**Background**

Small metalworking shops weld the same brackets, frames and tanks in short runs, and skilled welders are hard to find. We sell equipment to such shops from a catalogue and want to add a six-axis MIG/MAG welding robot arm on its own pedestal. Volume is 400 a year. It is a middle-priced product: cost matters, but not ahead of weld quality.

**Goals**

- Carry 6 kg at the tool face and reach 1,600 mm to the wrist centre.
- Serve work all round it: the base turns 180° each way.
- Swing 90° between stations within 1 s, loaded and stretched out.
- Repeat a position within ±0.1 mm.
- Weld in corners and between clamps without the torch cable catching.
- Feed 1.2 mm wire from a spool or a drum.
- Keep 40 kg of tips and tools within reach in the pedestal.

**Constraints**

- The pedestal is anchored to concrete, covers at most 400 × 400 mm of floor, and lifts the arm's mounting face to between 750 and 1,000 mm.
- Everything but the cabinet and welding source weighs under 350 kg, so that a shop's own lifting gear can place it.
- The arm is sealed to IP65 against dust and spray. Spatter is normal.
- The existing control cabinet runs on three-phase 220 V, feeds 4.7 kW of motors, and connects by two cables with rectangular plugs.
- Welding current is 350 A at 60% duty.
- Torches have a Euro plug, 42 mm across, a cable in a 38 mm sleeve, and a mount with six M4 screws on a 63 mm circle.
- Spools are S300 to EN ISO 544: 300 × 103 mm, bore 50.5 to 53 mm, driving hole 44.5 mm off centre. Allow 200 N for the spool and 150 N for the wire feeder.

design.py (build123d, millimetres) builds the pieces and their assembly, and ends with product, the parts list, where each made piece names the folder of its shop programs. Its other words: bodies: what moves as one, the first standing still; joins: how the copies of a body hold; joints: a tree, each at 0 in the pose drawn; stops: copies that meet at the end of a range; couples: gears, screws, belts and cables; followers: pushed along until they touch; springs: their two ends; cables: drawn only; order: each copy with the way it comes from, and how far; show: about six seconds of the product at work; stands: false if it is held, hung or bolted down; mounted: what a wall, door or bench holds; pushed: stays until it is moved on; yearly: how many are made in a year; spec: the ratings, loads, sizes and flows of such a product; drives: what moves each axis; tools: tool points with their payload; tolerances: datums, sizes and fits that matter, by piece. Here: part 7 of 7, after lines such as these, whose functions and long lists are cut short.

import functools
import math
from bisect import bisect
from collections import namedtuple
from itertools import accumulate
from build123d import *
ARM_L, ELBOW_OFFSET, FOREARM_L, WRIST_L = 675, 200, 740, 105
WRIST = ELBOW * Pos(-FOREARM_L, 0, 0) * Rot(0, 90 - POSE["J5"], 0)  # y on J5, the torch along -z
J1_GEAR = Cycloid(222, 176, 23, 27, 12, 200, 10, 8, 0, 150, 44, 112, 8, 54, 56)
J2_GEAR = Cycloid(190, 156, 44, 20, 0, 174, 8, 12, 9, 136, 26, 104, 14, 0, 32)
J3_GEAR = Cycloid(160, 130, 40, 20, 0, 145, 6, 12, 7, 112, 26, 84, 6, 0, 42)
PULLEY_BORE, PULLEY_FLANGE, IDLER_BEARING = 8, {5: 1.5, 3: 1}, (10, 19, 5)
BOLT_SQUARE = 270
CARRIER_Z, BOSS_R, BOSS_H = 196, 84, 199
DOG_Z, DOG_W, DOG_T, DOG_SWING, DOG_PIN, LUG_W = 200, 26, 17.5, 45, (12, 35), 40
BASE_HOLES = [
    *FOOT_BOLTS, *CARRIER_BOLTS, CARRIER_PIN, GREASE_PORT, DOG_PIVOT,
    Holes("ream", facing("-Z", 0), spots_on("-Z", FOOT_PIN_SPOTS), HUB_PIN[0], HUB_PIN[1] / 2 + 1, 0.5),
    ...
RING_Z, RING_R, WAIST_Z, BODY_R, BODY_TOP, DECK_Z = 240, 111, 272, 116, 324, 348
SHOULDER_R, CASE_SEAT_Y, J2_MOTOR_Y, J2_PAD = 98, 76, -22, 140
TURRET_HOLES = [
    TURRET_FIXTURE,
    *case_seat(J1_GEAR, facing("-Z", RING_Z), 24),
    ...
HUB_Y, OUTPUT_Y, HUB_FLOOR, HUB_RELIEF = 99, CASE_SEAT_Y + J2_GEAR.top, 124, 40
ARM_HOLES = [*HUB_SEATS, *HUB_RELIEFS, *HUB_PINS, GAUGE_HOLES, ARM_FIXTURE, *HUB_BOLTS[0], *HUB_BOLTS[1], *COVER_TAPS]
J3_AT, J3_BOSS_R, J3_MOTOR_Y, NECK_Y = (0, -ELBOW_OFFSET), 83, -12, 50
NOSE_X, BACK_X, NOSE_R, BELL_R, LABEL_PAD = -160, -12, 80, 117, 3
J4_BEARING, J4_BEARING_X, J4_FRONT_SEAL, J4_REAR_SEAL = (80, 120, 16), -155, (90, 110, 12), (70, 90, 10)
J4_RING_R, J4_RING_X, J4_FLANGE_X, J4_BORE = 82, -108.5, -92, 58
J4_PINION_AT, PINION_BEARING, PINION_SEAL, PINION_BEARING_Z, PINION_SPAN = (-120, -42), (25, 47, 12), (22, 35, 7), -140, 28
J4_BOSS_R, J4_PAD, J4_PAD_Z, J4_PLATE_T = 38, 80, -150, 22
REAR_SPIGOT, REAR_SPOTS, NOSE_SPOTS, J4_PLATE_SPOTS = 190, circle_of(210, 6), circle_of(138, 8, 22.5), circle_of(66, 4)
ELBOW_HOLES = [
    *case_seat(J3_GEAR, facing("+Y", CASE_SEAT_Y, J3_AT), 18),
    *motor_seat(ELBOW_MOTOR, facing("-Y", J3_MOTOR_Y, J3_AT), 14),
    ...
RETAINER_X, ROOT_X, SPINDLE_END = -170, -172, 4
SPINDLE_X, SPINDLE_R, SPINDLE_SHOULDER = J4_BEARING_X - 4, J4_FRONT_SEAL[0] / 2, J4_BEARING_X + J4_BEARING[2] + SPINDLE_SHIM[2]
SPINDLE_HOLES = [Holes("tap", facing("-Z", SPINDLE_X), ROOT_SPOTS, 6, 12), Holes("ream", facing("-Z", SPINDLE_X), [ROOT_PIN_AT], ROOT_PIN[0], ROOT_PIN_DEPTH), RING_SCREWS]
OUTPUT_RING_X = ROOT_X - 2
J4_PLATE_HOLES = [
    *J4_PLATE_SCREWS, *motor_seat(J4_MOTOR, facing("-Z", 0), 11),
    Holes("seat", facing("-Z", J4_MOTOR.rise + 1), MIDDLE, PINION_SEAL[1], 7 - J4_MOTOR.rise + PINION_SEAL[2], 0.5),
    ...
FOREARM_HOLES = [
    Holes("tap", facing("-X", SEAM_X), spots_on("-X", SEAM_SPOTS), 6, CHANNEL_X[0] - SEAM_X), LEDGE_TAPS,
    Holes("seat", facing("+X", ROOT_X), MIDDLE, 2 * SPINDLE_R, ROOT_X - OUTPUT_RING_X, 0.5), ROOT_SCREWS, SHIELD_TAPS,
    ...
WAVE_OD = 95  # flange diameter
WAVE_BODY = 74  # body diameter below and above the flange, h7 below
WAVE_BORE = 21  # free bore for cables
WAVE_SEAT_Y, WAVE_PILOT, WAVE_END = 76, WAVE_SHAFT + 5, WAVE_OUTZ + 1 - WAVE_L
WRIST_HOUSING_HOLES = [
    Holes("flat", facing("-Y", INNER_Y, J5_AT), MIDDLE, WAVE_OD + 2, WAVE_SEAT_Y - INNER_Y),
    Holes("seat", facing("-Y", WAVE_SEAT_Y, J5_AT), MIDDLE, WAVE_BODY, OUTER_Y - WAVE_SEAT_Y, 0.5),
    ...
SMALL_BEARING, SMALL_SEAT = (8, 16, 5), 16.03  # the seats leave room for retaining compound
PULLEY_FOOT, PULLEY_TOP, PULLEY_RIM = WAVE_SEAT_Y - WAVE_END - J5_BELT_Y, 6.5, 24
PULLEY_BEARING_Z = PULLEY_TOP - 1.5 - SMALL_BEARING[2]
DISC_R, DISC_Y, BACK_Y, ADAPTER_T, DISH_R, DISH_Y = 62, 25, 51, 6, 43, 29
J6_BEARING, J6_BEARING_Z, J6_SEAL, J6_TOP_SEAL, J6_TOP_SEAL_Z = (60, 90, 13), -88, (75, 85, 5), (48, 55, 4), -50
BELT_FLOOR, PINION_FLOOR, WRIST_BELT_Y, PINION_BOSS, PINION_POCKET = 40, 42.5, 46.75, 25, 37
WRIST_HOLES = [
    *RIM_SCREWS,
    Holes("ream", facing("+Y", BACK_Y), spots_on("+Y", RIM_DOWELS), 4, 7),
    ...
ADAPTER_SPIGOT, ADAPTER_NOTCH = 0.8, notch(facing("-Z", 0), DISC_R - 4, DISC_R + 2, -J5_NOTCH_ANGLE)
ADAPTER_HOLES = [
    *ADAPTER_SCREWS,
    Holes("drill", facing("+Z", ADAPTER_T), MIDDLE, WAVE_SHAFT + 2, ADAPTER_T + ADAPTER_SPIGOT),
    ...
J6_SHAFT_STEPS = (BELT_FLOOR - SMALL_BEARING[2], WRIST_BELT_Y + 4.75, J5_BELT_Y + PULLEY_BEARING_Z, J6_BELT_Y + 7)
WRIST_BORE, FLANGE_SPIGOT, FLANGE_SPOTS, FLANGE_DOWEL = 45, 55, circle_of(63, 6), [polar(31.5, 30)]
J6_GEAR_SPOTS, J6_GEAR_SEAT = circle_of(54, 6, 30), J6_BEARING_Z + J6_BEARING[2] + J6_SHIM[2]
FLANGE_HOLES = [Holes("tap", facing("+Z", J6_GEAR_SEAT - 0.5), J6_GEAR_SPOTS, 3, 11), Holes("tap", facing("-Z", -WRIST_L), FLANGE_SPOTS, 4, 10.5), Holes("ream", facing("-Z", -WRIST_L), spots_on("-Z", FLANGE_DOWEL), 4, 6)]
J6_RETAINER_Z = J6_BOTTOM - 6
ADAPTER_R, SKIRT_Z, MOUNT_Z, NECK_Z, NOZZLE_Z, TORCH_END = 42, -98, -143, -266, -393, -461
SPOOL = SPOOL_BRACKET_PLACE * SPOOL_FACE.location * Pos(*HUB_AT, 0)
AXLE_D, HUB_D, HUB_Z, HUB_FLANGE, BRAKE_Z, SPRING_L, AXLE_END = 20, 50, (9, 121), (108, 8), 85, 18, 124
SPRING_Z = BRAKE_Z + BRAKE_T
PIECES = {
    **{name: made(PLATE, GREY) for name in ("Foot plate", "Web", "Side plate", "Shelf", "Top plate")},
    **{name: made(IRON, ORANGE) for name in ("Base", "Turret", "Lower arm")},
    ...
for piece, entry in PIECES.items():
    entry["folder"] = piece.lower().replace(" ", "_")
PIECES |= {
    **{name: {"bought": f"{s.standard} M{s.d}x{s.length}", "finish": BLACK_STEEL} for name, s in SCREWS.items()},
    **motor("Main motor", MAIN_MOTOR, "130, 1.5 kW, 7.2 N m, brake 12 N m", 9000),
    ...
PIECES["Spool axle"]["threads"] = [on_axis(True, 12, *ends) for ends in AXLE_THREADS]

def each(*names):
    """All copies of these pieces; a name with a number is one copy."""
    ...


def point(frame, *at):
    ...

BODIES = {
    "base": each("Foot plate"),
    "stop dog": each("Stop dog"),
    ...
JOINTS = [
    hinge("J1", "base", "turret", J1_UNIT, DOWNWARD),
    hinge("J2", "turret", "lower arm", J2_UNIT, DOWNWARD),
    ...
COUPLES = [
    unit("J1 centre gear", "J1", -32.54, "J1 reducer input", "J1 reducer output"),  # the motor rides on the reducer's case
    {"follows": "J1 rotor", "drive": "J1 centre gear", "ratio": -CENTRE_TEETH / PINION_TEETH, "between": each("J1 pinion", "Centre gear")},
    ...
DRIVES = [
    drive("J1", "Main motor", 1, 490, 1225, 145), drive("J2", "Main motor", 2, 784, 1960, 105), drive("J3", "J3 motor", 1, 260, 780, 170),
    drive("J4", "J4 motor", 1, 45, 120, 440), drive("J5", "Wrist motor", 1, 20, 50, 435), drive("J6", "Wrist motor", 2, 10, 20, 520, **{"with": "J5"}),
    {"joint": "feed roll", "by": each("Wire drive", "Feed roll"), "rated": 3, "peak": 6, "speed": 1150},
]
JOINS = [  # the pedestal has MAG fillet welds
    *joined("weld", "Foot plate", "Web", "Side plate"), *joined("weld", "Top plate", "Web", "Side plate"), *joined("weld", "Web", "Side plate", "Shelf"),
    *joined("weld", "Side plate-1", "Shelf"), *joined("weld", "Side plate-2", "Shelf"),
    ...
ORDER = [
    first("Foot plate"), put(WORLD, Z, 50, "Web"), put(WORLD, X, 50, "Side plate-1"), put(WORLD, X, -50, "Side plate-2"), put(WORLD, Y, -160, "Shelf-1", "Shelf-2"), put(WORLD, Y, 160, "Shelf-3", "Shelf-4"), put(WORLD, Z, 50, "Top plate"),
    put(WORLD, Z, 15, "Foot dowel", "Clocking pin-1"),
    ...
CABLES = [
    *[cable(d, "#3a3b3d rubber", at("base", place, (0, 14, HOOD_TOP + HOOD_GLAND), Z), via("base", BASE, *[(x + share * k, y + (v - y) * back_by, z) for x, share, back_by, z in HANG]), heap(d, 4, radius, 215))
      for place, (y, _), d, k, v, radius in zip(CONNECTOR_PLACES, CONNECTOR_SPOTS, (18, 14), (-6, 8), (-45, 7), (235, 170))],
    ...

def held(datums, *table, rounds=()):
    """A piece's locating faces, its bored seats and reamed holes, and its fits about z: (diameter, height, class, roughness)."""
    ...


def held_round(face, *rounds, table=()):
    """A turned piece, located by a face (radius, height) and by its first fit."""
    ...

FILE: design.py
TOLERANCES = {
    "Base": held([[BOLT_SQUARE / 2 - 20, BOLT_SQUARE / 2 - 20, 0], [J1_GEAR.output / 2, 0, CARRIER_Z + 1]], *BASE_HOLES),
    "Turret": held([[0, RING_R - 3, RING_Z], [J1_GEAR.spigot / 2, 0, RING_Z + 10]], *TURRET_HOLES),
    "Lower arm": held([[0, OUTPUT_Y, J2_GEAR.output / 2 - 4], [J2_GEAR.output / 2, OUTPUT_Y - 1, 0], [ARM_L + J3_GEAR.output / 2, OUTPUT_Y - 1, 0]], *ARM_HOLES),
    "Elbow": held([[J3_AT[0], CASE_SEAT_Y, J3_AT[1] - J3_BOSS_R + 6], [J3_AT[0], CASE_SEAT_Y - 10, J3_AT[1] - J3_GEAR.spigot / 2]], *ELBOW_HOLES),
    "Forearm": held([[OUTPUT_RING_X, 0, SPINDLE_R - 3], [ROOT_X - 1, 0, SPINDLE_R]], *FOREARM_HOLES),
    "Wrist housing": held([[-FOREARM_L, WAVE_SEAT_Y, WAVE_OD / 2 - 1], [-FOREARM_L, WAVE_SEAT_Y + 10, WAVE_BODY / 2]], *WRIST_HOUSING_HOLES),
    "Wrist body": held([[0, BACK_Y, DISC_R - 20], [SMALL_SEAT / 2, BELT_FLOOR - 2, 0]], *WRIST_HOLES),
    # the journals of the crossed roller bearings and of the J6 shaft are ground, and so are the lands of the lip seals
    "J4 spindle": held_round((SPINDLE_R - 2, SPINDLE_SHOULDER), (J4_BEARING[0], J4_BEARING_X + 8, "h5", 0.4), (2 * SPINDLE_R, J4_FLANGE_X - 6, "h7", 1.6), (J4_REAR_SEAL[0], -7, "h9", 0.4), table=SPINDLE_HOLES),
    "Output ring": held_round((SPINDLE_R - 3, J4_BEARING_X), (J4_BEARING[0], J4_BEARING_X - 2, "H7", 1.6), (2 * SPINDLE_R, RETAINER_X, "h6", 0.4)),
    "Tool flange": held_round((32, J6_BEARING_Z), (J6_BEARING[0], J6_BEARING_Z + 6, "h5", 0.4), (J6_TOP_SEAL[0], J6_GEAR_SEAT + 1, "h7", 1.6), (J6_SEAL[0], J6_RETAINER_Z, "h9", 0.4),
                              (FLANGE_SPIGOT, -WRIST_L - 2, "h7", 1.6), table=FLANGE_HOLES),
    "J6 shaft": held_round((5, J6_SHAFT_STEPS[1]), *[(PULLEY_BORE, z + 2, "js5", 0.4) for z in J6_SHAFT_STEPS[::2]]),
    "J4 motor plate": held_round((27, J4_PLATE_T), (PINION_BEARING[1], J4_PLATE_T + 4, "h8", 1.6), table=J4_PLATE_HOLES),
    "Adapter plate": held_round((29, 0), (WAVE_PILOT, -ADAPTER_SPIGOT / 2, "h8", 1.6), table=ADAPTER_HOLES),
    "Rear cover": held_round((BELL_R - 5, BACK_X), (REAR_SPIGOT, BACK_X - 1, "h7", 1.6), (J4_REAR_SEAL[1], -5, "H8", 1.6)),
    "J5 pulley": held_round((PULLEY_RIM - 3, PULLEY_FOOT), (WAVE_BORE, PULLEY_FOOT - 1, "h7", 1.6), (SMALL_SEAT, PULLEY_BEARING_Z + 2, "H8", 1.6)),
    "Torch adapter": held_round((36, -WRIST_L), (FLANGE_SPIGOT, -WRIST_L - 2, "H7", 1.6), (WRIST_BORE, MOUNT_Z + 2, "H7", 1.6)),
    "together": [["Forearm", "Wrist housing"], ["Adapter plate", "Wrist body"]],  # the mill reams each piece alone, and a hand reamer then goes through the screwed-up pair
}

product = {
    "name": "Six-axis welding robot arm on pedestal",
    "yearly": 400,
    "pieces": PIECES,
    "bodies": BODIES,
    "joins": JOINS,
    "joints": JOINTS,
    "stops": [{"joint": "stop dog", "at": at, "between": ["Stop dog-1", buffer]} for at, buffer in zip((0, 2 * DOG_SWING), each("Dog buffer"))],
    "couples": COUPLES,
    "followers": [{"joint": "stop dog", "between": ["Stop dog-1", "Turret-1"], "pushed": True}],
    "springs": [{"copy": "Brake spring-1", "from": ["turret", point(SPOOL, 0, 0, SPRING_Z)], "to": ["turret", point(SPOOL, 0, 0, SPRING_Z + SPRING_L)]}],
    "drives": DRIVES,
    "tools": [{"on": "Tool flange-1", "at": point(WRIST, 0, 0, -WRIST_L), "payload_kg": 6}],
    "cables": CABLES,
    "order": ORDER,
    "show": [
        {"move": {"J1": 50, "J2": 60, "J3": -55, "J5": -10}, "seconds": 1.5},
        {"move": {"J1": 35, "J2": 88, "J3": -68, "J4": 35, "J5": -25, "J6": -60}, "seconds": 1},
        {"move": {"J1": -35, "J4": -35, "J6": 120, "feed roll": 1440}, "seconds": 3, "steady": True},
        {"move": {"J1": -130, "J2": 30, "J3": -40, "J4": 0, "J5": -50, "J6": 0}, "seconds": 1.5},
        {"move": {"J1": 0, "J2": 0, "J3": 0, "J5": 0}, "seconds": 1.5},
    ],
    "stands": False,
    "mounted": each("Foot plate", "Anchor stud"),
    "spec": {
        "grams": 164000 + 125000, "watts": 4700,
        "ip": 65,  # of the arm; the feeder's hood has vents
        "loads": [{"on": "Feeder frame-1", "newtons": 150, "way": [0, 0, -1]}, {"on": "Spool hub-1", "newtons": 200, "way": [0, 0, -1]}],
        # the gas comes to the torch mount through the hoses and the valve
        "flows": [{"of": "argon", "bar": 0.2, "in": point(WRIST, 0, 0, MOUNT_Z), "out": point(WRIST, 6.5, 0, TORCH_END + 3), "bore": 1.5}],
    },
    "tolerances": TOLERANCES,
}
